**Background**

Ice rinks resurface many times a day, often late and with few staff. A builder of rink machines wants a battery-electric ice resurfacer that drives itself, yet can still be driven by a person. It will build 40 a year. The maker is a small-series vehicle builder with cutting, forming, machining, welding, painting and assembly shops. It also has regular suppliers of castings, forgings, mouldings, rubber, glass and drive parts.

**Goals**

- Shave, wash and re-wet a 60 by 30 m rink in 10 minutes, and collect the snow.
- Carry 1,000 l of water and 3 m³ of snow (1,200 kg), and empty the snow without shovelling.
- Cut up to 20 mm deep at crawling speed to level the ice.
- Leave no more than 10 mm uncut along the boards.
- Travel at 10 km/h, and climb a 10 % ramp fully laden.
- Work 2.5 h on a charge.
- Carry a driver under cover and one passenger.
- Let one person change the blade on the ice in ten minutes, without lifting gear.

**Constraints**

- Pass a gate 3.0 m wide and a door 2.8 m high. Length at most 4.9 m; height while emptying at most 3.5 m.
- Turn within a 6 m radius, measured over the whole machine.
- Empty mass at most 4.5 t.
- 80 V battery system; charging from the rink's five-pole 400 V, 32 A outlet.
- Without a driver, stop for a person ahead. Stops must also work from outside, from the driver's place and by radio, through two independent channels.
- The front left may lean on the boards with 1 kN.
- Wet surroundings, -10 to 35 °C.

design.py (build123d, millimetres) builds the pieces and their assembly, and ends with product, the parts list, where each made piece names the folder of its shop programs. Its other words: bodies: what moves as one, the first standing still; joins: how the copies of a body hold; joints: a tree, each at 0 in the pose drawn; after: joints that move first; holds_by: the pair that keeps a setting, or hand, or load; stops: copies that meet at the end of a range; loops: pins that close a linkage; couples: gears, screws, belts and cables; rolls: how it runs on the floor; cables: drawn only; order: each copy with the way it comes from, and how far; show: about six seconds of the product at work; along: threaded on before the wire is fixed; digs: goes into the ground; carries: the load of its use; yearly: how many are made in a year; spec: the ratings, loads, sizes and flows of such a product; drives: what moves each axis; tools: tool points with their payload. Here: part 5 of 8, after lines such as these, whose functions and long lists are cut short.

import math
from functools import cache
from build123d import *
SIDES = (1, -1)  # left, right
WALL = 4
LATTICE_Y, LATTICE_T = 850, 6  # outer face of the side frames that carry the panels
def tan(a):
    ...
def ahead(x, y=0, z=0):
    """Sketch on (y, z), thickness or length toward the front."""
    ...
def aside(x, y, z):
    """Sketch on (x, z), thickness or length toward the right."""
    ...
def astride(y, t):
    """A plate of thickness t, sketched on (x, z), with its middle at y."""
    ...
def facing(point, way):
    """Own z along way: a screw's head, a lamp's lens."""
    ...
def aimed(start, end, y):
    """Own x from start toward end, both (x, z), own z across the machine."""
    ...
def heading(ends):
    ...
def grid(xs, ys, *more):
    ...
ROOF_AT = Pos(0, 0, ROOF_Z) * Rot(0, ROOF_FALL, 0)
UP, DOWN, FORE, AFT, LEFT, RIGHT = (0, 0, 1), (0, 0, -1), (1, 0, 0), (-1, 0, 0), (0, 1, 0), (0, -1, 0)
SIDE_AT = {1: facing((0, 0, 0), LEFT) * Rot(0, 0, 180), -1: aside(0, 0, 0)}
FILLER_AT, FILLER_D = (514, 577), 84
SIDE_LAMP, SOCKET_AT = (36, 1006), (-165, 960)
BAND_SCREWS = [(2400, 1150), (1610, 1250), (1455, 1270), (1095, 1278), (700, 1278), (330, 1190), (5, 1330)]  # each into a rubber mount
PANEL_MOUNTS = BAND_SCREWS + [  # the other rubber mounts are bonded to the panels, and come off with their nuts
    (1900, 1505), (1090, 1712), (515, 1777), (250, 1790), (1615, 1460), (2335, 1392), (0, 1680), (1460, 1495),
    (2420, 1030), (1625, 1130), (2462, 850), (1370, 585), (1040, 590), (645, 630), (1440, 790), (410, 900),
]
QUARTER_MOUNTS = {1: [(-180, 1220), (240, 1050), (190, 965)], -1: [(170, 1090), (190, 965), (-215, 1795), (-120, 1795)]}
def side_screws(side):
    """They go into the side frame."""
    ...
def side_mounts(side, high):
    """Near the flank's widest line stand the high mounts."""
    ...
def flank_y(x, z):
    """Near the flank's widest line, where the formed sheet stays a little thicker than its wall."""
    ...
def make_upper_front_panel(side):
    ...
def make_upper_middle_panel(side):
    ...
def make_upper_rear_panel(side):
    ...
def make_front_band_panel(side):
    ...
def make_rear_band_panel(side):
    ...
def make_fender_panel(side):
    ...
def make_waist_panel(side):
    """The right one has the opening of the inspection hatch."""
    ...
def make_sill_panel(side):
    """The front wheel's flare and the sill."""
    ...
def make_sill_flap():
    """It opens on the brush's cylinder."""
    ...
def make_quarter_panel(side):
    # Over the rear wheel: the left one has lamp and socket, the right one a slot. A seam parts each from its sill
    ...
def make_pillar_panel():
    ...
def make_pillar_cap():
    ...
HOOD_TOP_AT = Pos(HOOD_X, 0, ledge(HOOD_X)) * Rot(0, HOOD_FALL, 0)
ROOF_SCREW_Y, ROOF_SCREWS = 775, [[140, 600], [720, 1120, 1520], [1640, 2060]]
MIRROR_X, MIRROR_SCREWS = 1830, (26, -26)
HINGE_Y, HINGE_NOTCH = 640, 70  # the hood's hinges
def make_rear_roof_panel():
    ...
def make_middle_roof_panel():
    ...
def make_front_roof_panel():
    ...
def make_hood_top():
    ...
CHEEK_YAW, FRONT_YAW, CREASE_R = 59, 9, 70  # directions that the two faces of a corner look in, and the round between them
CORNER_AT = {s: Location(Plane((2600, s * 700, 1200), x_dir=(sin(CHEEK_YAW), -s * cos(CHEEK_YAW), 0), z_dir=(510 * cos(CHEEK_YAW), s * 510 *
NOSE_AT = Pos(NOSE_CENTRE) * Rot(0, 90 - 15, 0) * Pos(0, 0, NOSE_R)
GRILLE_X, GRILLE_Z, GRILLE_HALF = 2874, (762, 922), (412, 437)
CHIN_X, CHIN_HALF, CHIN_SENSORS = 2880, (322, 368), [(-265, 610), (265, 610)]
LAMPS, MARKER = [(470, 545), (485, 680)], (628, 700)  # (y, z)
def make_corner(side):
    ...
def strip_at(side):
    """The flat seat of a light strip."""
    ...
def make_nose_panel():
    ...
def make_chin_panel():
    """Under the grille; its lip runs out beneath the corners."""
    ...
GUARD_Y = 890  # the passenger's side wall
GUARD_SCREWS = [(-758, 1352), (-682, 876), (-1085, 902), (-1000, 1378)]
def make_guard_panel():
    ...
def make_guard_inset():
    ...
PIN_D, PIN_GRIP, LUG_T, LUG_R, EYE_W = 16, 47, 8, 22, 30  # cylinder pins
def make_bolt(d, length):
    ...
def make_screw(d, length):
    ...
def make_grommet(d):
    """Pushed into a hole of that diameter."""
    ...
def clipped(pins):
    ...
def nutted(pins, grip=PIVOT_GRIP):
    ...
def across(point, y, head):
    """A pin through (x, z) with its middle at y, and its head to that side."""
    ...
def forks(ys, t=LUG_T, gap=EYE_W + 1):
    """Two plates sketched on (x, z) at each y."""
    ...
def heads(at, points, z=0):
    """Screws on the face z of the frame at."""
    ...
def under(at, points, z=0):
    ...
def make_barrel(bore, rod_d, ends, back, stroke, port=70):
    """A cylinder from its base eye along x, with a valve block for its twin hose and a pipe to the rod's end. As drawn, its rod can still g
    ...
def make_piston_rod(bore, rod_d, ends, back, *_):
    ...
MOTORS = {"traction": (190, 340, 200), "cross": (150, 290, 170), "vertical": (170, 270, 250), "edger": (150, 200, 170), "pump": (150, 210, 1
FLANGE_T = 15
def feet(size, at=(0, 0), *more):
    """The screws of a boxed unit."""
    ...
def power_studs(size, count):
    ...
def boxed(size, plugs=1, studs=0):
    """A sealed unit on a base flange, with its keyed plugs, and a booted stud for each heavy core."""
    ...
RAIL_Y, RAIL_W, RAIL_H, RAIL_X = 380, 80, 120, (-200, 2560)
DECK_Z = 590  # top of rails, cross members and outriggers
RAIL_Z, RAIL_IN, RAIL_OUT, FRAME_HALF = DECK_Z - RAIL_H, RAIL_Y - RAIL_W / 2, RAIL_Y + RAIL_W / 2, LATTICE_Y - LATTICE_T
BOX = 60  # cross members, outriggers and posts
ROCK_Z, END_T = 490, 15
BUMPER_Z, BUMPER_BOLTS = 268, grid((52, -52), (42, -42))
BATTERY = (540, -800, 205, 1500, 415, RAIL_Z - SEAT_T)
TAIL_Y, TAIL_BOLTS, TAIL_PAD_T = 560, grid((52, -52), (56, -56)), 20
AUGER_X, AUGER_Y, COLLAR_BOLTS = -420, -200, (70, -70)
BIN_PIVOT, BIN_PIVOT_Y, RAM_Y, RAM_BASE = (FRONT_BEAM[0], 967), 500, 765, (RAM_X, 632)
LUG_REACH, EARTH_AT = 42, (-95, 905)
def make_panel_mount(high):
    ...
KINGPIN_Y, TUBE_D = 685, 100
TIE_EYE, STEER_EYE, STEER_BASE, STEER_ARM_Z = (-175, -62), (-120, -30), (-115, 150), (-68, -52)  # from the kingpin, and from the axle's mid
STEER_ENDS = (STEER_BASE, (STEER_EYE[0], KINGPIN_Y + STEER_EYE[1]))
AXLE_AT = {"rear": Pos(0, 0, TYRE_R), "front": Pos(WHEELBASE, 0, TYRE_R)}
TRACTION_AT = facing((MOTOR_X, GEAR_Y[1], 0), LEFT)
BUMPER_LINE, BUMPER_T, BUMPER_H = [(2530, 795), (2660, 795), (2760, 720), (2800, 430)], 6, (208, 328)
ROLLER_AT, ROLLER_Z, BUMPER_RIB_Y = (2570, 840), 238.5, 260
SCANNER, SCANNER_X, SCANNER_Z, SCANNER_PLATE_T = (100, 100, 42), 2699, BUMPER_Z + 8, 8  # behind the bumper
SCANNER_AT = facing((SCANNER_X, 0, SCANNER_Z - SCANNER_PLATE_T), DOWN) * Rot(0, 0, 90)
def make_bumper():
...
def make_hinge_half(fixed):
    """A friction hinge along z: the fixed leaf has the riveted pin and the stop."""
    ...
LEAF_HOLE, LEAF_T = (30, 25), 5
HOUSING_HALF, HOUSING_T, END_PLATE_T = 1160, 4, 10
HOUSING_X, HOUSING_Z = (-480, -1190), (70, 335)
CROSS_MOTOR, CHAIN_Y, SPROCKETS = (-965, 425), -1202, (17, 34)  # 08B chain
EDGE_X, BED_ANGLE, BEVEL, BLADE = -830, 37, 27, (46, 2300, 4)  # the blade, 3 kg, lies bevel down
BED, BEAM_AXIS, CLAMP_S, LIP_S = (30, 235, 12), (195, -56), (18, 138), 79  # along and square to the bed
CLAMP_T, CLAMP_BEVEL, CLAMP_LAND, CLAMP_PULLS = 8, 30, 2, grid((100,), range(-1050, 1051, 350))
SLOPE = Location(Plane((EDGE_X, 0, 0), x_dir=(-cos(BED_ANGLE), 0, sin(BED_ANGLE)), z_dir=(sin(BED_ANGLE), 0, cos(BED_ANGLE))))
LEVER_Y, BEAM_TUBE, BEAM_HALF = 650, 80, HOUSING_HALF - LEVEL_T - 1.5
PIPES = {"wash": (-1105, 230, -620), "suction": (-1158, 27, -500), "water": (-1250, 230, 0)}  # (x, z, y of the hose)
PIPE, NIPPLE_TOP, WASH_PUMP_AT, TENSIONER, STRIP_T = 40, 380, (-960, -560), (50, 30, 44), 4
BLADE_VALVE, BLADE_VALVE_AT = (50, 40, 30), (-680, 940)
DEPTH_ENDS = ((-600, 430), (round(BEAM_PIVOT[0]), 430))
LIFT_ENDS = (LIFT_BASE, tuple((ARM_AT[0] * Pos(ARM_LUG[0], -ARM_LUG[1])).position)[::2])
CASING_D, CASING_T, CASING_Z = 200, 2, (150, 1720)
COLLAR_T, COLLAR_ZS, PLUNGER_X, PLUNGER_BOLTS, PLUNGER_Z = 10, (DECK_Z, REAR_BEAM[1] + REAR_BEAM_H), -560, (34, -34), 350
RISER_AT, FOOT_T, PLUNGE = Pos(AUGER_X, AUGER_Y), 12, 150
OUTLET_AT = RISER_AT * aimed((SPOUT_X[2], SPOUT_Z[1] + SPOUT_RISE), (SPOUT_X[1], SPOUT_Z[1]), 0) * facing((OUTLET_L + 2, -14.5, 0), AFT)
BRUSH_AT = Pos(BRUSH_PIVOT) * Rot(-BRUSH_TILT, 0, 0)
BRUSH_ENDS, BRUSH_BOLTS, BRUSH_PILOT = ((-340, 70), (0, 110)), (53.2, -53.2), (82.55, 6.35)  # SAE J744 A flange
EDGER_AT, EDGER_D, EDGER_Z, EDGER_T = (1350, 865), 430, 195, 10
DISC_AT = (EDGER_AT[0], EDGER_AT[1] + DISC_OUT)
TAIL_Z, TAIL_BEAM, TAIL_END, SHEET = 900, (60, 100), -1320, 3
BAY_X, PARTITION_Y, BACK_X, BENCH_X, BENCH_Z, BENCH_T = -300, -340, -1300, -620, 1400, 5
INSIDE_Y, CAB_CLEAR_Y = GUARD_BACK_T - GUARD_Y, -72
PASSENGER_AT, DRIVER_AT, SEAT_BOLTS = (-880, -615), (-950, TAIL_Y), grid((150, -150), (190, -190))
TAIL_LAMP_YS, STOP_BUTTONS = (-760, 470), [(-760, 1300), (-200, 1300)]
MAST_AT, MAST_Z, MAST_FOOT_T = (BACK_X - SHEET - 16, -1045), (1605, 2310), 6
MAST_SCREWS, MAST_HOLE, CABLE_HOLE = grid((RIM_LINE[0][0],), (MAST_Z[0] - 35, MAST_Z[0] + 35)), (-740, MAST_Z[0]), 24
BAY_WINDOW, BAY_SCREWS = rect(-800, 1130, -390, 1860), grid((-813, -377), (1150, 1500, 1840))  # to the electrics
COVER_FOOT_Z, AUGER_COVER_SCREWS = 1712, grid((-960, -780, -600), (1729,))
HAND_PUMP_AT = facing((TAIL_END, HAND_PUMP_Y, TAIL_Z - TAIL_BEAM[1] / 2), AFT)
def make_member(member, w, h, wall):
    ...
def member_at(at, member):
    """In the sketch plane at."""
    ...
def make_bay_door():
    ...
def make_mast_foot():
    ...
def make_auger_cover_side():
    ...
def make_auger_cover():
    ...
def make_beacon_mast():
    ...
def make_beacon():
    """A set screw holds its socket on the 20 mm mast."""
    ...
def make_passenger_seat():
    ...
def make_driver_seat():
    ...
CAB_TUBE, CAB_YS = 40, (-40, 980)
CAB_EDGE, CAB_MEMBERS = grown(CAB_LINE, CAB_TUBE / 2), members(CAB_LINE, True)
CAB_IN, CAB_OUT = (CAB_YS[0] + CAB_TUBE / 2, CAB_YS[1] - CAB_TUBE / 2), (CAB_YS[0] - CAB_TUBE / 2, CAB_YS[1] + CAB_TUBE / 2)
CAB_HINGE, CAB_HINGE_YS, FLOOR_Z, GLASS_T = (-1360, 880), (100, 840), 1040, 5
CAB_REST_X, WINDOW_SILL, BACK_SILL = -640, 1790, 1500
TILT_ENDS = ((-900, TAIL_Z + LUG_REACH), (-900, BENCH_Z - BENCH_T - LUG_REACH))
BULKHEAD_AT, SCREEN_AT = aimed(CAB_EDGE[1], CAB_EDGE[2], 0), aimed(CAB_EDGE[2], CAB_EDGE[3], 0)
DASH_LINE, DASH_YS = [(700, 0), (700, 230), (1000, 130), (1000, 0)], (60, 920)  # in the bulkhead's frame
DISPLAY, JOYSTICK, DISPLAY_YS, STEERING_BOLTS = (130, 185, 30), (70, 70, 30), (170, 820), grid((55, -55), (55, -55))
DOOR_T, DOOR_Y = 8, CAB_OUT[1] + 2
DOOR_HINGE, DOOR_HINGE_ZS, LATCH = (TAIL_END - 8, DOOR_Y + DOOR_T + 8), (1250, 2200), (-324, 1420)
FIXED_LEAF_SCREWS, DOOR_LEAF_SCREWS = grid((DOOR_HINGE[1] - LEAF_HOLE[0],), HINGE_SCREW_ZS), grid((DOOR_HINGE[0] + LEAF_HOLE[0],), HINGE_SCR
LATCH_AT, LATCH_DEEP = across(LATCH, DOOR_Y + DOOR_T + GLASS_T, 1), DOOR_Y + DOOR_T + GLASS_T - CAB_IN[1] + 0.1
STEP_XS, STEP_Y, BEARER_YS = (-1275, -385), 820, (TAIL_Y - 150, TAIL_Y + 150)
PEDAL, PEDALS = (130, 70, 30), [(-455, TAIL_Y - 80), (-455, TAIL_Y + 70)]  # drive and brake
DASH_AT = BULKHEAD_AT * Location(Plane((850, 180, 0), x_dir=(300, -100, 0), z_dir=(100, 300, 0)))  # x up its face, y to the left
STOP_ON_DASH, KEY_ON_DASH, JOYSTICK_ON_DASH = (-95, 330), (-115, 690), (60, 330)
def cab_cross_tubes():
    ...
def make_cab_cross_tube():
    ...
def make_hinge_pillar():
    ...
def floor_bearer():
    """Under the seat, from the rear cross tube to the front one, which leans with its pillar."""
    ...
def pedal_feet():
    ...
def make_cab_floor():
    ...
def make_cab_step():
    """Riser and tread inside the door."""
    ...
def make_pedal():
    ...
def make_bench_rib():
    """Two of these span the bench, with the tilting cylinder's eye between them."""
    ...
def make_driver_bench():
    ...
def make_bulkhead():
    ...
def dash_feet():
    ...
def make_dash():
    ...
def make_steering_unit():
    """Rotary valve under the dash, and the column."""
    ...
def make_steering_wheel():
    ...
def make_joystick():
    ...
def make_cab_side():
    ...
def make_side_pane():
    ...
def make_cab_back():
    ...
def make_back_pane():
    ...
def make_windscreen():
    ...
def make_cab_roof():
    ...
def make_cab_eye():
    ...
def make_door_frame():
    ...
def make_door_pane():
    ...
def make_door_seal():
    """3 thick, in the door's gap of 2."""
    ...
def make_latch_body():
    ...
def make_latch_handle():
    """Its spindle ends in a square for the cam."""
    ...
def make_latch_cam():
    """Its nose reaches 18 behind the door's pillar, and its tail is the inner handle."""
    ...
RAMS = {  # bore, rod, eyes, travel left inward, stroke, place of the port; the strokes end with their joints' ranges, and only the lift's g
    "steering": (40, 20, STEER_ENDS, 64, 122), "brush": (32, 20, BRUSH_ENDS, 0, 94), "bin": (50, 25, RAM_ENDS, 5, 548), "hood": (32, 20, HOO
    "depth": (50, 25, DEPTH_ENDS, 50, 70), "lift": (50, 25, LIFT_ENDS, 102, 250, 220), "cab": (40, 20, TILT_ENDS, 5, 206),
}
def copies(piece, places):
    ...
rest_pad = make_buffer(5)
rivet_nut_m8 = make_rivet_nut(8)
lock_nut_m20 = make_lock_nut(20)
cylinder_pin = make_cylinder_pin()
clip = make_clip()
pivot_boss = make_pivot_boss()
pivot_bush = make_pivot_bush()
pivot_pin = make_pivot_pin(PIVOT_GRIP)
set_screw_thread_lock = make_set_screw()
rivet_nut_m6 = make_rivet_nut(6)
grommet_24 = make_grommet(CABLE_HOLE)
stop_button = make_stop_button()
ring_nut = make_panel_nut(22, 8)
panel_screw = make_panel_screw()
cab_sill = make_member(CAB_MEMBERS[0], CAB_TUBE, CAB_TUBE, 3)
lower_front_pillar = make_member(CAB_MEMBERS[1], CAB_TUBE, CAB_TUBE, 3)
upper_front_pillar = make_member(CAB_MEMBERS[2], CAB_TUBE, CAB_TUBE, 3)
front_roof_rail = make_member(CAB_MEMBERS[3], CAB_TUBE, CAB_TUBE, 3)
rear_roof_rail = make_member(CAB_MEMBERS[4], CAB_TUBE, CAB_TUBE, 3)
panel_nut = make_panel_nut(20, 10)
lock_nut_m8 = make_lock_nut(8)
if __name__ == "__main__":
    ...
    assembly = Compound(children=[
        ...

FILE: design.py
        *copies(grommet_24, [facing((TAIL_END + TAIL_BEAM[0], y, TAIL_Z - TAIL_BEAM[1] / 2), FORE) for y in TAIL_LAMP_YS]),  # Grommet 24
        *copies(grommet_24, heads(ahead(BACK_X), [MAST_HOLE])),  # Grommet 24
        ahead(BAY_X - 2 * SHEET) * make_bay_door(),  # Bay door-1
        *copies(make_screw(6, 20), under(ahead(BAY_X - 2 * SHEET), BAY_SCREWS)),  # Screw M6x20, thread lock
        aside(0, PARTITION_Y + 2 * SHEET, 0) * make_auger_cover_side(),  # Auger cover side-1
        aside(0, CAB_CLEAR_Y, 0) * make_auger_cover(),  # Auger cover-1
        *copies(rivet_nut_m6, heads(aside(0, PARTITION_Y + SHEET, 0), AUGER_COVER_SCREWS)),  # Rivet nut M6
        *copies(make_screw(6, 20), heads(aside(0, PARTITION_Y, 0), AUGER_COVER_SCREWS)),  # Screw M6x20, thread lock
        ahead(BACK_X - SHEET - MAST_FOOT_T) * make_mast_foot(),  # Mast foot-1
        Pos(MAST_AT[0], 0, 0) * make_beacon_mast(),  # Beacon mast-1
        Pos(*MAST_AT, MAST_Z[1]) * make_beacon(),  # Beacon-1
        facing((MAST_AT[0] - 16, MAST_AT[1], MAST_Z[1] - 16), AFT) * set_screw_thread_lock,  # Set screw, thread lock-4
        *copies(make_screw(8, 25), under(ahead(BACK_X - SHEET - MAST_FOOT_T), MAST_SCREWS)),  # Screw M8x25, thread lock
        *copies(make_tail_lamp(), [facing((TAIL_END, y, TAIL_Z - TAIL_BEAM[1] / 2), AFT) for y in TAIL_LAMP_YS]),  # Tail lamp
        *copies(rivet_nut_m6, heads(HAND_PUMP_AT, feet(HAND_PUMP))),  # Rivet nut M6
        HAND_PUMP_AT * make_hand_pump(),  # Hand pump-1
        *copies(make_screw(6, 20), heads(HAND_PUMP_AT, feet(HAND_PUMP), 4)),  # Screw M6x20, thread lock
        *copies(stop_button, under(ahead(BACK_X - SHEET), STOP_BUTTONS)),  # Stop button
        *copies(ring_nut, heads(ahead(BACK_X), STOP_BUTTONS)),  # Ring nut
        Pos(*PASSENGER_AT, BENCH_Z) * make_passenger_seat(),  # Passenger seat-1
        *copies(make_screw(8, 25), heads(Pos(*PASSENGER_AT), SEAT_BOLTS, BENCH_Z + 6)),  # Screw M8x25, thread lock
        aside(0, -GUARD_Y, 0) * make_guard_panel(),  # Guard panel-1
        *copies(panel_screw, heads(aside(0, -GUARD_Y, 0), GUARD_SCREWS, WALL)),  # Panel screw
        aside(0, -GUARD_Y - 14, 0) * make_guard_inset(),  # Guard inset-1
        Pos(CAB_REST_X, TAIL_Y, TAIL_Z) * rest_pad,  # Rest pad-7
        aimed(*TILT_ENDS, TAIL_Y) * make_barrel(*RAMS["cab"]),  # Cab ram barrel-1
        aimed(*TILT_ENDS, TAIL_Y) * make_piston_rod(*RAMS["cab"]),  # Cab ram rod-1
        across(TILT_ENDS[0], TAIL_Y, 1) * cylinder_pin,  # Cylinder pin-17
        *copies(clip, clipped([across(TILT_ENDS[0], TAIL_Y, 1)])),  # Clip
        # -------- Cab
        member_at(aside(0, CAB_YS[0], 0), CAB_MEMBERS[0]) * cab_sill,  # Cab sill-1
        member_at(aside(0, CAB_YS[0], 0), CAB_MEMBERS[1]) * lower_front_pillar,  # Lower front pillar-1
        member_at(aside(0, CAB_YS[0], 0), CAB_MEMBERS[2]) * upper_front_pillar,  # Upper front pillar-1
        member_at(aside(0, CAB_YS[0], 0), CAB_MEMBERS[3]) * front_roof_rail,  # Front roof rail-1
        member_at(aside(0, CAB_YS[0], 0), CAB_MEMBERS[4]) * rear_roof_rail,  # Rear roof rail-1
        member_at(aside(0, CAB_YS[0], 0), CAB_MEMBERS[5]) * make_member(CAB_MEMBERS[5], CAB_TUBE, CAB_TUBE, 3),  # Rear pillar-1
        *copies(make_cab_cross_tube(), cab_cross_tubes()),  # Cab cross tube
        *copies(make_member(floor_bearer(), CAB_TUBE, CAB_TUBE, 3), [member_at(aside(0, y, 0), floor_bearer()) for y in BEARER_YS]),  # Floor bearer
        member_at(aside(0, CAB_YS[1], 0), CAB_MEMBERS[0]) * cab_sill,  # Cab sill-2
        member_at(aside(0, CAB_YS[1], 0), CAB_MEMBERS[1]) * lower_front_pillar,  # Lower front pillar-2
        member_at(aside(0, CAB_YS[1], 0), CAB_MEMBERS[2]) * upper_front_pillar,  # Upper front pillar-2
        member_at(aside(0, CAB_YS[1], 0), CAB_MEMBERS[3]) * front_roof_rail,  # Front roof rail-2
        member_at(aside(0, CAB_YS[1], 0), CAB_MEMBERS[4]) * rear_roof_rail,  # Rear roof rail-2
        member_at(aside(0, CAB_YS[1], 0), CAB_MEMBERS[5]) * make_hinge_pillar(),  # Hinge pillar-1
        Pos(0, 0, FLOOR_Z) * make_cab_floor(),  # Cab floor-1
        ahead(STEP_XS[0] + 1) * make_cab_step(),  # Cab step-1
        aside(0, TAIL_Y + 230, 0) * make_driver_bench(),  # Driver bench-1
        *copies(make_bench_rib(), forks([TAIL_Y])),  # Bench rib
        *copies(make_cab_eye(), [astride(y, HOOD_ARM_T) for y in CAB_HINGE_YS]),  # Cab eye
        BULKHEAD_AT * Pos(0, 0, -DASH_YS[1]) * make_dash(),  # Dash-1
        BULKHEAD_AT * Rot(-90, 0, 0) * Pos(0, 0, -SHEET) * make_bulkhead(),  # Bulkhead-1
        aside(0, CAB_OUT[0], 0) * make_cab_side(),  # Cab side-1
        ahead(TAIL_END - SHEET) * make_cab_back(),  # Cab back-1
        aside(0, CAB_OUT[1] - 6, 0) * make_cab_roof(),  # Cab roof-1
        *copies(rivet_nut_m8, heads(DASH_AT * Pos(0, TAIL_Y), STEERING_BOLTS) + heads(Pos(*DRIVER_AT), SEAT_BOLTS, BENCH_Z)),  # Rivet nut M8
        *copies(rivet_nut_m6, heads(DASH_AT, dash_feet()) + heads(Location(), pedal_feet(), FLOOR_Z + 4) + under(ahead(TAIL_END), FIXED_LEAF_SCREWS)),  # Rivet nut M6
        *copies(make_grommet(60), heads(BULKHEAD_AT * Rot(-90, 0, 0) * Rot(180, 0, 0), [(640, -TAIL_Y)], SHEET)),  # Grommet 60
        DASH_AT * Pos(0, TAIL_Y) * make_steering_unit(),  # Steering unit-1
        DASH_AT * Pos(0, TAIL_Y) * make_steering_wheel(),  # Steering wheel-1
        *copies(make_screw(8, 25), heads(DASH_AT * Pos(0, TAIL_Y), STEERING_BOLTS, 8)),  # Screw M8x25, thread lock
        *copies(boxed(DISPLAY, 0), heads(DASH_AT, grid((0,), DISPLAY_YS))),  # Display
        DASH_AT * Pos(*JOYSTICK_ON_DASH) * make_joystick(),  # Joystick-1
        *copies(make_screw(6, 20), heads(DASH_AT, dash_feet(), 4)),  # Screw M6x20, thread lock
        DASH_AT * Pos(*STOP_ON_DASH) * stop_button,  # Stop button-3
        DASH_AT * Pos(*KEY_ON_DASH) * make_key_switch(),  # Key switch-1
        *copies(ring_nut, under(DASH_AT, [STOP_ON_DASH, KEY_ON_DASH], -4)),  # Ring nut
        Pos(*PEDALS[0], FLOOR_Z + 4) * make_pedal(),  # Drive pedal-1
        Pos(*PEDALS[1], FLOOR_Z + 4) * make_pedal(),  # Brake pedal-1
        *copies(make_screw(6, 20), heads(Location(), pedal_feet(), FLOOR_Z + 8)),  # Screw M6x20, thread lock
        Pos(*DRIVER_AT, BENCH_Z) * make_driver_seat(),  # Driver seat-1
        *copies(make_screw(8, 25), heads(Pos(*DRIVER_AT), SEAT_BOLTS, BENCH_Z + 6)),  # Screw M8x25, thread lock
        SCREEN_AT * Rot(-90, 0, 0) * Pos(0, 0, -GLASS_T) * make_windscreen(),  # Windscreen-1
        aside(0, CAB_OUT[0], 0) * make_side_pane(),  # Side pane-1
        ahead(TAIL_END - GLASS_T) * make_back_pane(),  # Back pane-1
        *copies(cylinder_pin, [across(CAB_HINGE, y, 1) for y in CAB_HINGE_YS]),  # Cylinder pin
        *copies(clip, clipped([across(CAB_HINGE, y, 1) for y in CAB_HINGE_YS])),  # Clip
        across(TILT_ENDS[1], TAIL_Y, 1) * cylinder_pin,  # Cylinder pin-20
        *copies(clip, clipped([across(TILT_ENDS[1], TAIL_Y, 1)])),  # Clip
        aside(0, DOOR_Y + DOOR_T, 0) * make_door_frame(),  # Door frame-1
        aside(0, DOOR_Y + DOOR_T + GLASS_T, 0) * make_door_pane(),  # Door pane-1
        aside(0, DOOR_Y, 0) * make_door_seal(),  # Door seal-1
        LATCH_AT * make_latch_body(),  # Latch body-1
        LATCH_AT * make_latch_handle(),  # Latch handle-1
        *copies(panel_nut, under(LATCH_AT, [(0, 0)], -GLASS_T)),  # Panel nut
        LATCH_AT * Pos(0, 0, -LATCH_DEEP - 4) * make_latch_cam(),  # Latch cam-1
        *copies(panel_screw, under(LATCH_AT, [(0, 0)], -LATCH_DEEP - 4)),  # Panel screw
        *copies(make_hinge_half(True), [Pos(*DOOR_HINGE, z) * Rot(0, 0, -90) for z in DOOR_HINGE_ZS]),  # Hinge fixed leaf
        *copies(make_hinge_half(False), [Pos(*DOOR_HINGE, z) for z in DOOR_HINGE_ZS]),  # Hinge moving leaf
        *copies(make_screw(6, 20), under(ahead(TAIL_END - LEAF_T), FIXED_LEAF_SCREWS)),  # Screw M6x20, thread lock
        *copies(make_screw(6, 12), [across(p, DOOR_Y + DOOR_T + LEAF_T, 1) for p in DOOR_LEAF_SCREWS]),  # Screw M6x12, thread lock
        # -------- Bumper
        Pos(0, 0, BUMPER_H[0]) * make_bumper(),  # Bumper-1
        *copies(make_bumper_strut(), [ahead(RAIL_X[1] + END_T + 10, s * RAIL_Y, BUMPER_Z) for s in SIDES]),  # Bumper strut
        *copies(make_bumper_flange(), [ahead(RAIL_X[1] + END_T, s * RAIL_Y, BUMPER_Z) for s in SIDES]),  # Bumper flange
        *copies(make_bumper_stay(), [aside(2625, y, BUMPER_Z) for y in (BUMPER_LINE[0][1] - BUMPER_T, -RAIL_Y - BOX / 2)]),  # Bumper stay
        aside(BUMPER_LINE[3][0] - BUMPER_T - 20, RAIL_Y - BOX / 2, BUMPER_Z) * make_bumper_tie(),  # Bumper tie-1
        *copies(make_bumper_rib(), [astride(s * BUMPER_RIB_Y, BUMPER_T) for s in SIDES]),  # Bumper rib
        SCANNER_AT * Pos(0, 0, -SCANNER_PLATE_T) * make_scanner_plate(),  # Scanner plate-1
        SCANNER_AT * make_safety_scanner(),  # Safety scanner-1
        *copies(make_screw(6, 12), heads(SCANNER_AT, feet(SCANNER), 4)),  # Screw M6x12, thread lock
        *copies(make_roller_lug(), [Pos(0, 0, ROLLER_Z) * Rot(turn, 0, 0) * Pos(0, 0, -7.5) for turn in (0, 180)]),  # Roller lug
        *copies(pivot_boss, [Pos(ROLLER_AT[0], s * ROLLER_AT[1], ROLLER_Z) for s in SIDES]),  # Pivot boss
        Pos(*ROLLER_AT, ROLLER_Z) * pivot_bush,  # Pivot bush-10
        Pos(*ROLLER_AT, ROLLER_Z) * make_guide_roller(),  # Guide roller-1
        facing((*ROLLER_AT, ROLLER_Z - 15.3), DOWN) * pivot_pin,  # Pivot pin-10
        *copies(lock_nut_m20, nutted([facing((*ROLLER_AT, ROLLER_Z - 15.3), DOWN)])),  # Lock nut M20
        *copies(make_bolt(12, 25), [at for s in SIDES for at in heads(ahead(RAIL_X[1] + END_T, s * RAIL_Y, BUMPER_Z), BUMPER_BOLTS, 10)]),  # Bolt M12x25, thread lock
        # -------- Hood
        aside(HOOD_TUBE_AT[0], HOOD_TUBE_HALF, HOOD_TUBE_AT[1]) * make_hood_tube(),  # Hood tube-1
        *copies(make_hood_arm(), [astride(s * HINGE_Y, HOOD_ARM_T) for s in SIDES]),  # Hood arm
        *copies(make_hood_ram_lug(), forks((RAM_Y, -RAM_Y))),  # Hood ram lug
        *copies(make_hood_side_rib(), [Rot(0, 0, s * FRONT_YAW) * astride(s * (RIB_OFF + RIB_T / 2), RIB_T) for s in SIDES]),  # Hood side rib
        aside(HOOD_BARS[0][0], bar_half(HOOD_BARS[0][0]), HOOD_BARS[0][1]) * make_hood_bar(HOOD_BARS[0][0]),  # Lower hood bar-1
        aside(HOOD_BARS[1][0], bar_half(HOOD_BARS[1][0]), HOOD_BARS[1][1]) * make_hood_bar(HOOD_BARS[1][0]),  # Upper hood bar-1
        astride(0, 12) * make_hood_centre_rib(),  # Hood centre rib-1
        *copies(make_chin_rib(), [astride(s * 220, RIB_T) for s in SIDES]),  # Chin rib
        ahead(GRILLE_X - GRILLE_T - GRILLE_BACK_T) * make_grille_back(),  # Grille back-1

        *copies(make_nose_rib(*NOSE_RIBS[0]), both_hands(NOSE_RIBS[0][0])),  # Lower nose rib
        *copies(make_corner_rib(CORNER_RIB_ZS[0]), both_hands(CORNER_RIB_ZS[0])),  # Lower corner rib
        *copies(make_nose_rib(*NOSE_RIBS[1]), both_hands(NOSE_RIBS[1][0])),  # Upper nose rib
        *copies(make_corner_rib(CORNER_RIB_ZS[1]), both_hands(CORNER_RIB_ZS[1])),  # Upper corner rib
        *copies(make_gate_stay(), [astride(s * 300, 8) for s in SIDES]),  # Gate stay
        aside(0, GATE_HALF, 0) * make_bin_gate(),  # Bin gate-1
        aside(0, GATE_HALF, 0) * make_gate_seal(),  # Gate seal-1
        CORNER_AT[1] * make_corner(1),  # Left corner-1
        CORNER_AT[-1] * make_corner(-1),  # Right corner-1
        NOSE_AT * make_nose_panel(),  # Nose panel-1
        ahead(CHIN_X) * make_chin_panel(),  # Chin panel-1
        ahead(GRILLE_X - GRILLE_T) * make_grille(),  # Grille-1
        *copies(make_screw(6, 12), heads(ahead(GRILLE_X), GRILLE_SCREWS)),  # Screw M6x12, thread lock
        *copies(make_round_lamp(88), [lamp_at(s, p) for s in SIDES for p in LAMPS]),  # Head lamp
        *copies(make_round_lamp(60), [lamp_at(s, MARKER) for s in SIDES]),  # Marker lamp
        *copies(panel_nut, [lamp_at(s, p) * Pos(0, 0, -WALL) * Rot(180, 0, 0) for s in SIDES for p in (*LAMPS, MARKER)]),  # Panel nut
        *copies(make_light_strip(), [strip_at(s) for s in SIDES]),  # Light strip
        *copies(make_distance_sensor(), heads(ahead(CHIN_X), CHIN_SENSORS)),  # Distance sensor
        *copies(cylinder_pin, [across(HOOD_HINGE, s * HINGE_Y, s) for s in SIDES]),  # Cylinder pin
        *copies(clip, clipped([across(HOOD_HINGE, s * HINGE_Y, s) for s in SIDES])),  # Clip
        *copies(cylinder_pin, [across(HOOD_RAM_ENDS[1], s * RAM_Y, -s) for s in SIDES]),  # Cylinder pin
        *copies(clip, clipped([across(HOOD_RAM_ENDS[1], s * RAM_Y, -s) for s in SIDES])),  # Clip
        HOOD_TOP_AT * make_hood_top(),  # Hood top-1
        # -------- Roof and side panels
        ROOF_AT * make_rear_roof_panel(),  # Rear roof panel-1
        ROOF_AT * make_front_roof_panel(),  # Front roof panel-1
        ROOF_AT * make_middle_roof_panel(),  # Middle roof panel-1
        ROOF_AT * make_antenna(),  # Antenna-1
        *copies(make_screw(8, 20), heads(ROOF_AT, grid([x for row in ROOF_SCREWS for x in row], (ROOF_SCREW_Y, -ROOF_SCREW_Y)), WALL)),  # Screw M8x20, nylon patch
        ROOF_AT * Pos(MIRROR_X, ROOF_SCREW_Y, WALL) * make_mirror(1),  # Left mirror-1
        ROOF_AT * Pos(MIRROR_X, -ROOF_SCREW_Y, WALL) * make_mirror(-1),  # Right mirror-1
        *copies(make_screw(8, 30), heads(ROOF_AT, grid([MIRROR_X + x for x in MIRROR_SCREWS], (ROOF_SCREW_Y, -ROOF_SCREW_Y)), WALL + 8)),  # Screw M8x30, nylon patch
        across(FILLER_AT, LATTICE_Y, 1) * make_filler(),  # Filler-1
        across(SIDE_LAMP, LATTICE_Y, 1) * make_side_lamp(),  # Side lamp-1
        across(SOCKET_AT, LATTICE_Y, 1) * make_charging_socket(),  # Charging socket-1
        *copies(panel_nut, [across(p, FRAME_HALF, -1) for p in (FILLER_AT, SIDE_LAMP, SOCKET_AT)]),  # Panel nut
        *copies(make_panel_mount(19), [across(p, s * LATTICE_Y, s) for s in SIDES for p in side_mounts(s, True)]),  # High panel mount
        *copies(make_panel_mount(15), [across(p, s * LATTICE_Y, s) for s in SIDES for p in side_mounts(s, False)]),  # Low panel mount
        *copies(lock_nut_m8, [across(p, s * FRAME_HALF, -s) for s in SIDES for p in PANEL_MOUNTS + QUARTER_MOUNTS[s]]),  # Lock nut M8
        SIDE_AT[1] * make_upper_front_panel(1),  # Left upper front panel-1
        SIDE_AT[1] * make_upper_middle_panel(1),  # Left upper middle panel-1
        SIDE_AT[1] * make_upper_rear_panel(1),  # Left upper rear panel-1
        SIDE_AT[1] * make_front_band_panel(1),  # Left front band panel-1
        SIDE_AT[1] * make_rear_band_panel(1),  # Left rear band panel-1
        SIDE_AT[1] * make_fender_panel(1),  # Left fender panel-1
        SIDE_AT[1] * make_waist_panel(1),  # Left waist panel-1
        SIDE_AT[1] * make_sill_panel(1),  # Left sill panel-1
        SIDE_AT[1] * make_sill_flap(),  # Sill flap-1
        SIDE_AT[1] * make_quarter_panel(1),  # Left quarter panel-1
        SIDE_AT[-1] * make_upper_front_panel(-1),  # Right upper front panel-1
        SIDE_AT[-1] * make_upper_middle_panel(-1),  # Right upper middle panel-1
        SIDE_AT[-1] * make_upper_rear_panel(-1),  # Right upper rear panel-1
        SIDE_AT[-1] * make_front_band_panel(-1),  # Right front band panel-1
        SIDE_AT[-1] * make_rear_band_panel(-1),  # Right rear band panel-1
        SIDE_AT[-1] * make_fender_panel(-1),  # Right fender panel-1
        SIDE_AT[-1] * make_waist_panel(-1),  # Right waist panel-1
        SIDE_AT[-1] * make_sill_panel(-1),  # Right sill panel-1
        SIDE_AT[-1] * make_quarter_panel(-1),  # Right quarter panel-1
        SIDE_AT[-1] * make_pillar_panel(),  # Pillar panel-1
        SIDE_AT[-1] * make_pillar_cap(),  # Pillar cap-1
        *copies(panel_screw, [across(p, s * (LATTICE_Y + WALL), s) for s in SIDES for p in side_screws(s)]),  # Panel screw
        *copies(panel_screw, [across(p, s * flank_y(*p), s) for s in SIDES for p in BAND_SCREWS]),  # Panel screw
        *copies(make_swan_neck_foot(), [Location(Plane((x, *HATCH_HINGE), x_dir=UP, z_dir=FORE)) for x in HATCH_HINGE_XS]),  # Swan neck foot
        *copies(make_swan_neck(), [Location(Plane((x, *HATCH_HINGE), x_dir=UP, z_dir=FORE)) for x in HATCH_HINGE_XS]),  # Swan neck
        aside(0, -LATTICE_Y, 0) * make_hatch(),  # Hatch-1
        across(HATCH_KNOB, -LATTICE_Y - WALL, -1) * make_knob(),  # Knob-1
        across(HATCH_KNOB, -LATTICE_Y, 1) * lock_nut_m8,  # Lock nut M8-54
    ])


def each(name, first, last):
    return [f"{name}-{k}" for k in range(first, last + 1)]


def to(host, how, others):
    return [[other, host, how] for other in others]


def spot(at, *local):
    return [round(v, 3) for v in (at * Pos(*local)).position]


def way_of(at, local=UP):
    return [round(b - a, 6) for a, b in zip(at.position, (at * Pos(*local)).position)]


def side_on(point, y=0):
    return [point[0], y, point[1]]


def hinge(name, on, at, axis, span=None, moves=None, **more):
    return {"name": name, "type": "hinge", "on": on, "moves": moves or name, "at": list(at), "axis": list(axis), **({"range": list(span)} if span else {}), **more}


def slide(name, on, at, axis, span, moves=None):
    return {**hinge(name, on, at, axis, span, moves), "type": "slide"}


def drive(joint, by, rated, peak, speed, brake=False):
    return {"joint": joint, "by": by, "rated": round(rated), "peak": round(peak), "speed": speed, "brake": brake}


def thrust(ram, pull=False, bar=HIGH_BAR):
    """Newtons."""
    bore, rod_d = RAMS[ram][:2]
    return bar / 10 * math.pi / 4 * (bore**2 - pull * rod_d**2)


def ram_drive(joint, name, force, lever, speed):
    """Rated at three quarters of its circuit's pressure, on the shortest lever (m) of its range."""
    return drive(joint, [f"{name} barrel-1", f"{name} rod-1"], 0.75 * force * lever, force * lever, speed, True)


def geared(follows, lead, ratio, *between):
    return {"follows": follows, "drive": lead, "ratio": ratio, "between": list(between), "unit": True}


HANDS = {"left": 1, "right": -1}
RAM_PLACES = {  # name: kind, place of its base eye, the body that carries it, the body that it moves
    "steering": ("steering", AXLE_AT["front"] * Pos(*STEER_BASE, STEER_ARM_Z[1] + 0.5 + EYE_W / 2) * Rot(0, 0, heading(STEER_ENDS)), "front axle", "left knuckle"),
    "brush ram": ("brush", BRUSH_AT * Pos(*BRUSH_ENDS[0], 8.2 + EYE_W / 2) * Rot(0, 0, heading(BRUSH_ENDS)), "frame", "brush arm"),
    "depth actuator": ("depth", aimed(*DEPTH_ENDS, LEVER_Y) * Rot(180, 0, 0), "conditioner", "blade beam"),
    "cab ram": ("cab", aimed(*TILT_ENDS, TAIL_Y), "frame", "cab"),
    **{f"{hand} bin ram": ("bin", aimed(*RAM_ENDS, s * RAM_Y), "frame", "bin") for hand, s in HANDS.items()},
    **{f"{hand} hood ram": ("hood", aimed(*HOOD_RAM_ENDS, s * RAM_Y), "bin", "hood") for hand, s in HANDS.items()},
    **{f"{hand} lift ram": ("lift", aimed(*LIFT_ENDS, s * RAIL_Y), "frame", f"{hand} arm") for hand, s in HANDS.items()},
}
ROCK, STEER, LIFT, HOOD_OPEN, TIP, SWING, EDGER_DROP = 5, (-27, 36), 23, 80, 30, 60, 160
TIE_AT = {s: spot(AXLE_AT["front"], TIE_EYE[0], s * (KINGPIN_Y + TIE_EYE[1]), STEER_ARM_Z[0] - 0.5 - EYE_W / 2) for s in SIDES}
CARRIERS = {"rear": "frame", "front": "front axle"}


def lead(at, point, way, out=50):
    """A terminal, and the point that its cable leaves toward."""
    return [spot(at, *point), spot(at, *(Vector(point) + Vector(way) * out))]


def plug(at, size, k, count, out=80, aside_by=0):
    return lead(PANEL_AT, (at[0] + 40 * (k - (count - 1) / 2) + aside_by, at[1] - size[1] / 2 + 19, PANEL_T + size[2] + 14), UP, out)


def stud(at, size, k, count, out=60):
    return lead(PANEL_AT * Pos(*at, PANEL_T), power_studs(size, count)[k], UP, out)


def branch(k, out=60, aside_by=0):
    """The contactor box's plugs: 0 the converter's tap and the coils, 1 to 4 the small inverters, 5 and 6 the switched 24 V poles."""
    return plug(CONTACTOR_AT, POWER_BOX, k, 7, out, aside_by)


def terminal(k):
    return lead(PANEL_AT, (RELAY_AT[0] + TERMINAL_XS[k], RELAY_AT[1] - BOARD[1] / 2 + 2, PANEL_T + STANDOFF_H + 8), RIGHT, 70)


def controller_input(k):
    return lead(PANEL_AT * Pos(*CONTROLLER_AT, PANEL_T), (*CONTROLLER_INPUTS[k], FLAT_UNIT[2] + 14), UP, 30)


def motor_box(at, kind, out=60, gland=(0, 0)):
    return lead(at, (MOTORS[kind][0] / 2 + 26, gland[0], MOTORS[kind][1] - 85 + gland[1]), FORE, out)


def ram_port(name):
    kind, at = RAM_PLACES[name][:2]
    return lead(at, ((*RAMS[kind], 70)[5], RAMS[kind][0] / 2 + 18, 0), LEFT, 40)


def stem(at, length, aside_by=0):
    """The back of a lamp or button."""
    return lead(at, (aside_by, 0, -length), DOWN, 30)


def coil(k, aside_by):
    return lead(Pos(*BLOCK_AT, DECK_Z + SHELF_T + BLOCK[2]) * Pos(*VALVES[k]), (aside_by, 0, 72), UP, 30)


def on_shelf(at, point, way, out=90):
    return lead(Pos(*at, DECK_Z + SHELF_T), point, way, out)


def top_plug(at, size, aside_by=0, z=DECK_Z + SHELF_T):
    return lead(Pos(*at, z), (aside_by, 19 - size[1] / 2, size[2] + 14), UP, 30)


def block_port(port, out=50):
    return on_shelf(BLOCK_AT, port[0], -Vector(port[1]), out)


def valve_port(k):
    """A twin hose starts between its ports A and B."""
    start, corner = block_port(side_port(k, sum(WORK_ZS) / 2), 45)
    return [start, corner, (*corner[:2], corner[2] + 55)]


def manifold_port(x, out):
    return lead(MANIFOLD_AT, (x, 4, MANIFOLD[2]), UP, out)


def charging_port(point, way, out=55):
    return lead(Pos(*CHARGING_AT, OIL_TOP), point, way, out)


def hand_pump_port(x):
    return lead(HAND_PUMP_AT, (x, HAND_PUMP[1] / 2, 30), LEFT, 50)


def clamp_port(k, side):
    return lead(SLOPE, (CLAMP_PULLS[k][0], CLAMP_PULLS[k][1] + 20 * side, -BLADE[2] - BED[2] - 10), (0, side, 0), 35)


def cab_loop(y):
    """From the tail up to the cab in a hanging loop, which is still slack when the cab is tilted."""
    return [(-1225, y, 940), (-1225, y, 880), "cab", (-980, y, 930), (-980, y, 985)]


def to_bin_pivot(side, y, z):
    """Along a side frame, round its upright and over the front wheel."""
    return [(600, side * 820, z), (1420, side * 820, z), (1420, side * 760, z), (1620, side * 760, z), (1620, side * y, z), (2380, side * y, z), (2380, side * y, 975), (2320, side * y, 975)]


def nipple(kind):
    return lead(Location(), (PIPES[kind][0], PIPES[kind][2], NIPPLE_TOP), UP, 40)


def cable(d, *way, finish="black rubber"):
    """Straight runs with round corners on the frame, or on the body last named; from one body to the next it hangs in a free loop."""
    runs = [] if isinstance(way[0], str) else [("frame", [])]
    for item in way:
        if isinstance(item, str):
            runs.append((item, []))
        else:
            runs[-1][1].append(Vector(*item))
    through = []
    for body, points in runs:
        marks = [(points[0], points[1] - points[0])]
        for a, b, c in zip(points, points[1:], points[2:]):
            cut = min(3.3 * d * tan((b - a).get_angle(c - b) / 2), 0.95 * (b - marks[-1][0]).length, (0.9 if c is points[-1] else 0.5) * (c - b).length)
            marks += [(b - (b - a).normalized() * cut, b - a), (b + (c - b).normalized() * cut, c - b)] if cut > 0.5 else []
        marks.append((points[-1], points[-1] - points[-2]))
        through += [[body, [round(v, 1) for v in p], [round(v, 3) for v in w.normalized()]] for p, w in marks]
    return {"d": d, "finish": finish, "through": through}


def back(points):
    return points[::-1]


NOSE_LAMPS = [strip_at(-1), *[lamp_at(-1, p) for p in (MARKER, *LAMPS[::-1])], *[lamp_at(1, p) for p in (*LAMPS, MARKER)], strip_at(1)]
NOSE_STEMS, NOSE_SENSORS = [0, 18, 18, 18, 18, 18, 18, 0], heads(ahead(CHIN_X), CHIN_SENSORS)
BEACON_LEAD = [(*MAST_AT, MAST_Z[1]), (*MAST_AT, MAST_Z[0] + 36), (MAST_AT[0], MAST_AT[1] + 36, MAST_Z[0]), (MAST_AT[0], -740, MAST_Z[0]), (BACK_X + 20, -740, MAST_Z[0])]
PHASES, ENCODER_GLAND = [(0, z) for z in (-26, 0, 26)], (24, 0)
# Up to the hood's hinge, and along its line in a free length that only twists
HOOD_LOOPS = [[(2350, y, 1560), (x, y, 1560), (x, y, z), (x, -560, z), "hood", (x + 30, -120, z), (x + 30, -60, z)] for x, y, z in ((2242, -805, 1868), (2242, -815, 1877))]

# Rails
#   80 V, 470 A with every motor at its rating: battery, two cores of 150 mm2, contactor box (500 A slow fuse, two 600 A contactors in series, busbars).
#     Each inverter has a branch of its own: 200 A fuse and 50 mm2 for traction (140 A rated), 63 A and 10 mm2 for pump, augers and edger (59 A at most).
#     A fused tap ahead of the contactors feeds the converter.
#   24 V, 50 A: the key switch starts the converter. It feeds the relay board, and that feeds controller, computer, scanner, cab, lamps and sounder.
#   24 V for drives: through the contactors' auxiliary poles to the water pump, the wash pump and the controller's outputs (valves, depth actuator, edger column).
#   400 V, 32 A: charging socket to the charger, whose output goes to the battery. The socket's earth goes to a stud of its own on the frame.
# Drivers and inputs
#   Each traction motor: its own 350 A inverter, three cores of 35 mm2 and an encoder cable. Pump, augers and edger: one 120 A inverter each; encoder and brake share the motor's cable.
#   Solenoid valves, water valves, depth actuator and edger column: outputs of the controller. The edger's disc runs only while its column is down.
#   Position, level, oil pressure and distance sensors: inputs of the controller. Antenna: navigation computer. Inverters, screens, joystick, drive pedal and seat switch: CAN.
#   The three stop buttons, the radio stop and the controller's safety relays, which the scanner opens, lie in series in the coil circuits of the relay board's
#   two stop relays; either one drops both contactors, with them every 80 V and 24 V drive, and the parking brake. Without a driver the machine only goes forward.
# Oil: pump, charging valve, valve block, a twin hose to each cylinder and to the brush motor, and back through the filter.
#   The charging valve serves the accumulator first, through a check valve: steering, brakes and blade clamp keep that oil when the pump stops. The rest goes to lift,
#   bin and brush motor (160 bar), and through the reducing valve to hood, cab, brush swing and plunger (40 bar). The pump runs only as fast as oil is asked for.
#   The hand pump needs no current: its own hoses, each with a shuttle valve at its end, lift the conditioner and free the parking brake.
# Water: filler, filling valve, both tanks alike; from both to the pump, then by the dosing valve to the water bar and by the wash valve to the wash bar.
#   The level sensor shuts the filling valve. The wash pump lifts the dirty water into the bin.
CABLES = [
    # ice water: dosing valve to the water bar
    cable(25, *on_shelf(DOSING_AT, (-DOSING_VALVE[0] / 2, -10, 50), AFT, 30), (-230, -460, 650), (-230, -460, 1050), (-600, -460, 1050), (-600, -460, 870), (-600, -280, 870), (-900, -280, 870),
          (-900, -400, 870), (-900, -400, 780), "conditioner", *back(nipple("water"))),
    # each tank to the manifold
    *[cable(44, spot(at, TAIL_L, 0, TAIL_DROP), spot(at, OUTLET_Y - MANIFOLD[0] / 2, 0, TAIL_DROP)) for at in hose_tails()],
    # manifold to the water pump
    cable(32, *manifold_port(-30, 126), (380, -230, 398), (380, -560, 398), *back(on_shelf(WATER_PUMP_AT, (PUMP_BOX[0] / 2, 10, 64), (0.8, 0, -0.6), 70))),
    # water pump to the dosing valve
    cable(25, *on_shelf(WATER_PUMP_AT, (35, -30, PUMP_BOX[2]), UP, 80), *back(on_shelf(DOSING_AT, (30, 15, DOSING_VALVE[2]), UP, 90))),
    # water pump to the wash valve
    cable(14, *on_shelf(WATER_PUMP_AT, (PUMP_BOX[0] / 2, 30, 100), FORE, 45), (70, -330, 700), (70, -330, 800), (-50, -330, 800), (-50, -330, 650), (50, -330, 650),
          *back(on_shelf(WASH_VALVE_AT, (WASH_VALVE[0] / 2, 0, 50), FORE, 50))),
    # wash valve to the wash bar
    cable(20, *on_shelf(WASH_VALVE_AT, (-WASH_VALVE[0] / 2, 0, 50), AFT, 50), (-110, -380, 970), (-110, -610, 970), (-270, -610, 970), (-270, -610, 830), (-780, -610, 830), (-780, -720, 830),
          (-780, -720, 740), "conditioner", *back(nipple("wash"))),
    # suction bar to the wash pump
    cable(25, "conditioner", *nipple("suction"), (-1160, -500, 530), (-1160, -680, 530), (-940, -680, 530), *back(lead(Pos(*WASH_PUMP_AT, HOUSING_Z[1]), (20, 30, PUMP_BOX[2]), UP, 75))),
    # wash pump to the bin
    cable(25, *lead(OUTLET_AT, (0, 0, 0), DOWN, 25) + [(-240, AUGER_Y - 90, 1745), (-240, AUGER_Y - 130, 1700)], (-240, -330, 840), (-540, -330, 840), (-540, -470, 840), (-540, -470, 760),
          "conditioner", *back(lead(Pos(*WASH_PUMP_AT, HOUSING_Z[1]), (PUMP_BOX[0] / 2, 0, 90), FORE, 30))),
    # filler to the manifold's filling valve
    cable(20, *lead(across(FILLER_AT, LATTICE_Y, 1), (0, 0, -18), DOWN, 70), (510, 760, 410), (510, 430, 410), (360, 430, 410), (360, 40, 410), (360, 40, 560), *back(manifold_port(35, 70))),
    # battery to the contactor box, plus and minus
    cable(24, *lead(Location(), (BATTERY[0] - 40, -242, BATTERY[5] - 58), AFT, 80), (420, -480, 390), (420, -480, 560), (-270, -480, 560), (-270, -480, 730), (-270, -720, 730), (-270, -720, 1600),
          *back(stud(CONTACTOR_AT, POWER_BOX, 5, 6, 85)), finish="orange rubber"),
    cable(24, *lead(Location(), (BATTERY[0] - 40, -242, BATTERY[5] - 92), AFT, 80), (420, -520, 360), (420, -520, 560), (100, -520, 560), (100, -520, 940), (-260, -520, 940), (-260, -520, 1600),
          (-260, -680, 1600), *back(stud(CONTACTOR_AT, POWER_BOX, 4, 6, 85)), finish="orange rubber"),
    # contactor box to the rear traction inverter
    cable(14, *stud(CONTACTOR_AT, POWER_BOX, 3, 6), (-250, -650, 1600), (-250, -650, 1490), (-250, -770, 1490), (-250, -770, 1230), (-250, -640, 1230),
          *back(stud(TRACTION_INVERTERS[1], LARGE_UNIT, 1, 5)), finish="orange rubber"),
    cable(14, *stud(CONTACTOR_AT, POWER_BOX, 2, 6), (-240, -610, 1600), (-240, -500, 1600), (-240, -500, 1230), (-240, -600, 1230), *back(stud(TRACTION_INVERTERS[1], LARGE_UNIT, 0, 5)),
          finish="orange rubber"),
    # contactor box to the front traction inverter
    cable(14, *stud(CONTACTOR_AT, POWER_BOX, 1, 6), (-110, -310, 1600), (-280, -310, 1600), (-280, -310, 1230), (-280, -500, 1230), *back(stud(TRACTION_INVERTERS[0], LARGE_UNIT, 4, 5)),
          finish="orange rubber"),
    cable(14, *stud(CONTACTOR_AT, POWER_BOX, 0, 6), (-230, -540, 1600), (-230, -370, 1600), (-230, -370, 1230), (-230, -470, 1230), *back(stud(TRACTION_INVERTERS[0], LARGE_UNIT, 3, 5)),
          finish="orange rubber"),
    # rear traction motor: three phases and the encoder
    cable(12, *stud(TRACTION_INVERTERS[1], LARGE_UNIT, 2, 5), (-100, -680, 760), (120, -680, 760), (120, -440, 760), (120, -440, 370), (120, -270, 370), (390, -270, 370),
          *back(motor_box(AXLE_AT["rear"] * TRACTION_AT, "traction", 45, PHASES[0])), finish="orange rubber"),
    cable(12, *stud(TRACTION_INVERTERS[1], LARGE_UNIT, 3, 5), (-100, -710, 760), (150, -710, 760), (150, -630, 760), (150, -630, 450), (150, -320, 450), (510, -320, 450), (510, 160, 450),
          (510, 160, 370), *back(motor_box(AXLE_AT["rear"] * TRACTION_AT, "traction", 45, PHASES[1])), finish="orange rubber"),
    cable(12, *stud(TRACTION_INVERTERS[1], LARGE_UNIT, 4, 5), (-100, -750, 750), (-100, -460, 750), (-220, -460, 750), (-220, 190, 750), (-220, 190, 490), (390, 190, 490),
          *back(motor_box(AXLE_AT["rear"] * TRACTION_AT, "traction", 45, PHASES[2])), finish="orange rubber"),
    cable(6, *plug(TRACTION_INVERTERS[1], LARGE_UNIT, 1, 3, 30), (-60, -680, 760), (-60, -430, 760), (100, -430, 760), (100, -430, 350), (100, -270, 350), (370, -270, 350),
          *back(motor_box(AXLE_AT["rear"] * TRACTION_AT, "traction", 30, ENCODER_GLAND))),
    # front traction motor: three phases and the encoder
    cable(12, *stud(TRACTION_INVERTERS[0], LARGE_UNIT, 0, 5), (-100, -360, 620), (-100, -440, 620), (-180, -440, 620), (-180, -440, 430), (-180, -310, 430), (-180, -310, 510), (2400, -310, 510),
          (2400, 140, 510), (2450, 140, 510), "front axle", *back(motor_box(AXLE_AT["front"] * TRACTION_AT, "traction", 90, PHASES[0])), finish="orange rubber"),
    cable(12, *stud(TRACTION_INVERTERS[0], LARGE_UNIT, 1, 5), (-100, -110, 1230), (-240, -110, 1230), (-240, 300, 1230), (-240, 300, 510), (2190, 300, 510), (2190, 160, 510), (2400, 165, 510),
          (2450, 165, 510), "front axle", *back(motor_box(AXLE_AT["front"] * TRACTION_AT, "traction", 90, PHASES[1])), finish="orange rubber"),
    cable(12, *stud(TRACTION_INVERTERS[0], LARGE_UNIT, 2, 5), (-100, -430, 970), (60, -430, 970), (60, -350, 970), (60, -350, 770), (60, -440, 770), (140, -440, 770), (140, -440, 510),
          (2400, -440, 510), (2400, -440, 420), (2400, 190, 420), (2400, 190, 510), (2450, 190, 510), "front axle", *back(motor_box(AXLE_AT["front"] * TRACTION_AT, "traction", 90, PHASES[2])),
          finish="orange rubber"),
    cable(6, *plug(TRACTION_INVERTERS[0], LARGE_UNIT, 1, 3, 30), (-60, -430, 920), (140, -430, 920), (140, -430, 450), (140, -320, 450), (140, -320, 490), (2370, -320, 490), (2370, 165, 490),
          (2400, 165, 490), "front axle", *back(motor_box(AXLE_AT["front"] * TRACTION_AT, "traction", 40, ENCODER_GLAND))),
    # contactor box to each small inverter
    cable(16, *branch(1), (-170, -550, 1480), (-170, -430, 1480), *back(plug(SMALL_INVERTERS[3], SMALL_UNIT, 2, 3, 60)), finish="orange rubber"),
    cable(16, *branch(2), (-280, -590, 1480), (-280, -590, 1300), (-280, -430, 1300), *back(plug(SMALL_INVERTERS[0], SMALL_UNIT, 2, 3, 60)), finish="orange rubber"),
    cable(16, *branch(3), (-100, -630, 1300), (-100, -470, 1300), (-220, -470, 1300), (-220, -590, 1300), *back(plug(SMALL_INVERTERS[1], SMALL_UNIT, 2, 3, 60)), finish="orange rubber"),
    cable(16, *branch(4), (-280, -670, 1480), (-280, -540, 1480), (-280, -540, 1620), (-280, -750, 1620), (-280, -750, 1300), *back(plug(SMALL_INVERTERS[2], SMALL_UNIT, 2, 3, 60)),
          finish="orange rubber"),
    # tap to the converter
    cable(8, *branch(0, 40, -6), (-120, -500, 1480), (-120, -500, 1420), (-60, -500, 1420), (-60, -240, 1420), *back(plug(CONVERTER_AT, SMALL_UNIT, 2, 3, 40)), finish="orange rubber"),
    # pump motor
    cable(12, *plug(SMALL_INVERTERS[0], SMALL_UNIT, 1, 3), (-190, -390, 1300), (-190, -390, 1050), *back(motor_box(Pos(*PUMP_AT, OIL_TOP) * Rot(0, 0, 180), "pump")), finish="orange rubber"),
    # vertical auger motor
    cable(12, *plug(SMALL_INVERTERS[3], SMALL_UNIT, 1, 3), (-250, -390, 1480), (-250, -390, 1920), *back(motor_box(RISER_AT * Pos(0, 0, CASING_Z[1] + COLLAR_T), "vertical")),
          finish="orange rubber"),
    # cross auger motor
    cable(14, *plug(SMALL_INVERTERS[2], SMALL_UNIT, 1, 3), (-250, -710, 1300), (-250, -610, 1300), (-250, -610, 1070), (-250, -800, 1070), (-250, -800, 830), (-1020, -800, 830), (-1020, -800, 780),
          "conditioner", *back(motor_box(across(CROSS_MOTOR, -HOUSING_HALF, 1) * Rot(0, 0, 180), "cross"))),
    # edger motor and its brake
    cable(12, *plug(SMALL_INVERTERS[1], SMALL_UNIT, 1, 3), (-100, -550, 1220), (60, -550, 1220), (60, -550, 900), (60, -460, 900), (140, -460, 900), (140, -460, 510), (1550, -460, 510),
          (1550, -460, 410), (1550, 460, 410), (1550, 460, 560), (1550, 760, 560), (1600, 760, 560), (1600, 760, 520), "edger", *back(motor_box(Pos(*DISC_AT, EDGER_Z + EDGER_T), "edger"))),
    # charging socket to the charger
    cable(14, *stem(across(SOCKET_AT, LATTICE_Y, 1), 18), (-160, 400, 960), (-160, 400, 1520), (-160, 110, 1520), *back(plug(CHARGER_AT, LARGE_UNIT, 0, 3, 50))),
    # earth
    cable(5, *stem(across(SOCKET_AT, LATTICE_Y, 1), 18, 7), (-160, 740, 960), (-100, 740, 960), (-100, 740, 900), *back(lead(across(EARTH_AT, FRAME_HALF, -1), (0, 0, 22), UP, 30)),
          finish="green and yellow rubber"),
    # charger to the battery
    cable(14, *plug(CHARGER_AT, LARGE_UNIT, 2, 3, 50), (-80, -70, 1520), (-80, -70, 970), (-240, -70, 970), (-240, -70, 490), (450, -70, 490), (450, -70, 380),
          *back(lead(Location(), (BATTERY[0] - 40, -170, BATTERY[5] - 75), AFT)), finish="orange rubber"),
    # oil: pump to the charging valve
    cable(16, *lead(Pos(*PUMP_AT, OIL_TOP), (35, MOTORS["pump"][2] / 2 - 4, FLANGE_T), (0, 0.1, 1), 150), (-110, -50, 1090), (-110, -50, 1210), (40, -50, 1210), (40, 80, 1210),
          *back(charging_port((0, 5, CHARGING_VALVE[2]), UP))),
    # what it has to spare, to the front gallery
    cable(16, *charging_port((0, 30, CHARGING_VALVE[2]), UP), (-150, 100, 1050), (-150, 310, 1050), (0, 310, 1050), (0, 310, 920), (0, 500, 920), (130, 500, 920),
          *back(block_port(end_port(1, -PRESSURE[0], PRESSURE[1])))),
    # front gallery to the reducing valve
    cable(12, *block_port(top_port(WORK_X), 130), (0, 640, 820), (0, 640, 650), *back(block_port(side_port(1, WORK_ZS[1])))),
    # valve block to the return filter
    cable(16, *block_port(end_port(1, -40, DRAIN_Z)), (130, 480, 900), (-60, 480, 900), (-60, 360, 900), (-60, 360, 1150), (-60, 30, 1150), *back(lead(Pos(*FILTER_AT, OIL_TOP), (0, 0, 92), UP, 60))),
    # charging valve to the accumulator
    cable(12, *charging_port((-10, CHARGING_VALVE[1] / 2, 13), LEFT, 20), *back(lead(Pos(*ACCUMULATOR_AT, OIL_TOP), (12, -16, 13), (0.6, -0.8, 0), 25))),
    # accumulator to the rear gallery
    cable(12, *lead(Pos(*ACCUMULATOR_AT, OIL_TOP), (0, 20, 13), LEFT, 110), (-220, 340, 940), (-220, 340, 660), (-220, 500, 660), *back(block_port(end_port(-1, -PRESSURE[0], PRESSURE[1])))),
    # accumulator to the blade's valve, and its return
    cable(10, *lead(Pos(*ACCUMULATOR_AT, OIL_TOP), (-18, 8, 13), AFT, 70), (-280, 220, 940), (-280, 220, 1020), (-280, 760, 1020), (-280, 760, 860), (-560, 760, 860), (-560, 760, 800),
          (-560, 760, 750), "conditioner", *back(lead(Pos(*BLADE_VALVE_AT, HOUSING_Z[1]), (12, -BLADE_VALVE[1] / 2, 18), (0, -0.8, 0.6), 40))),
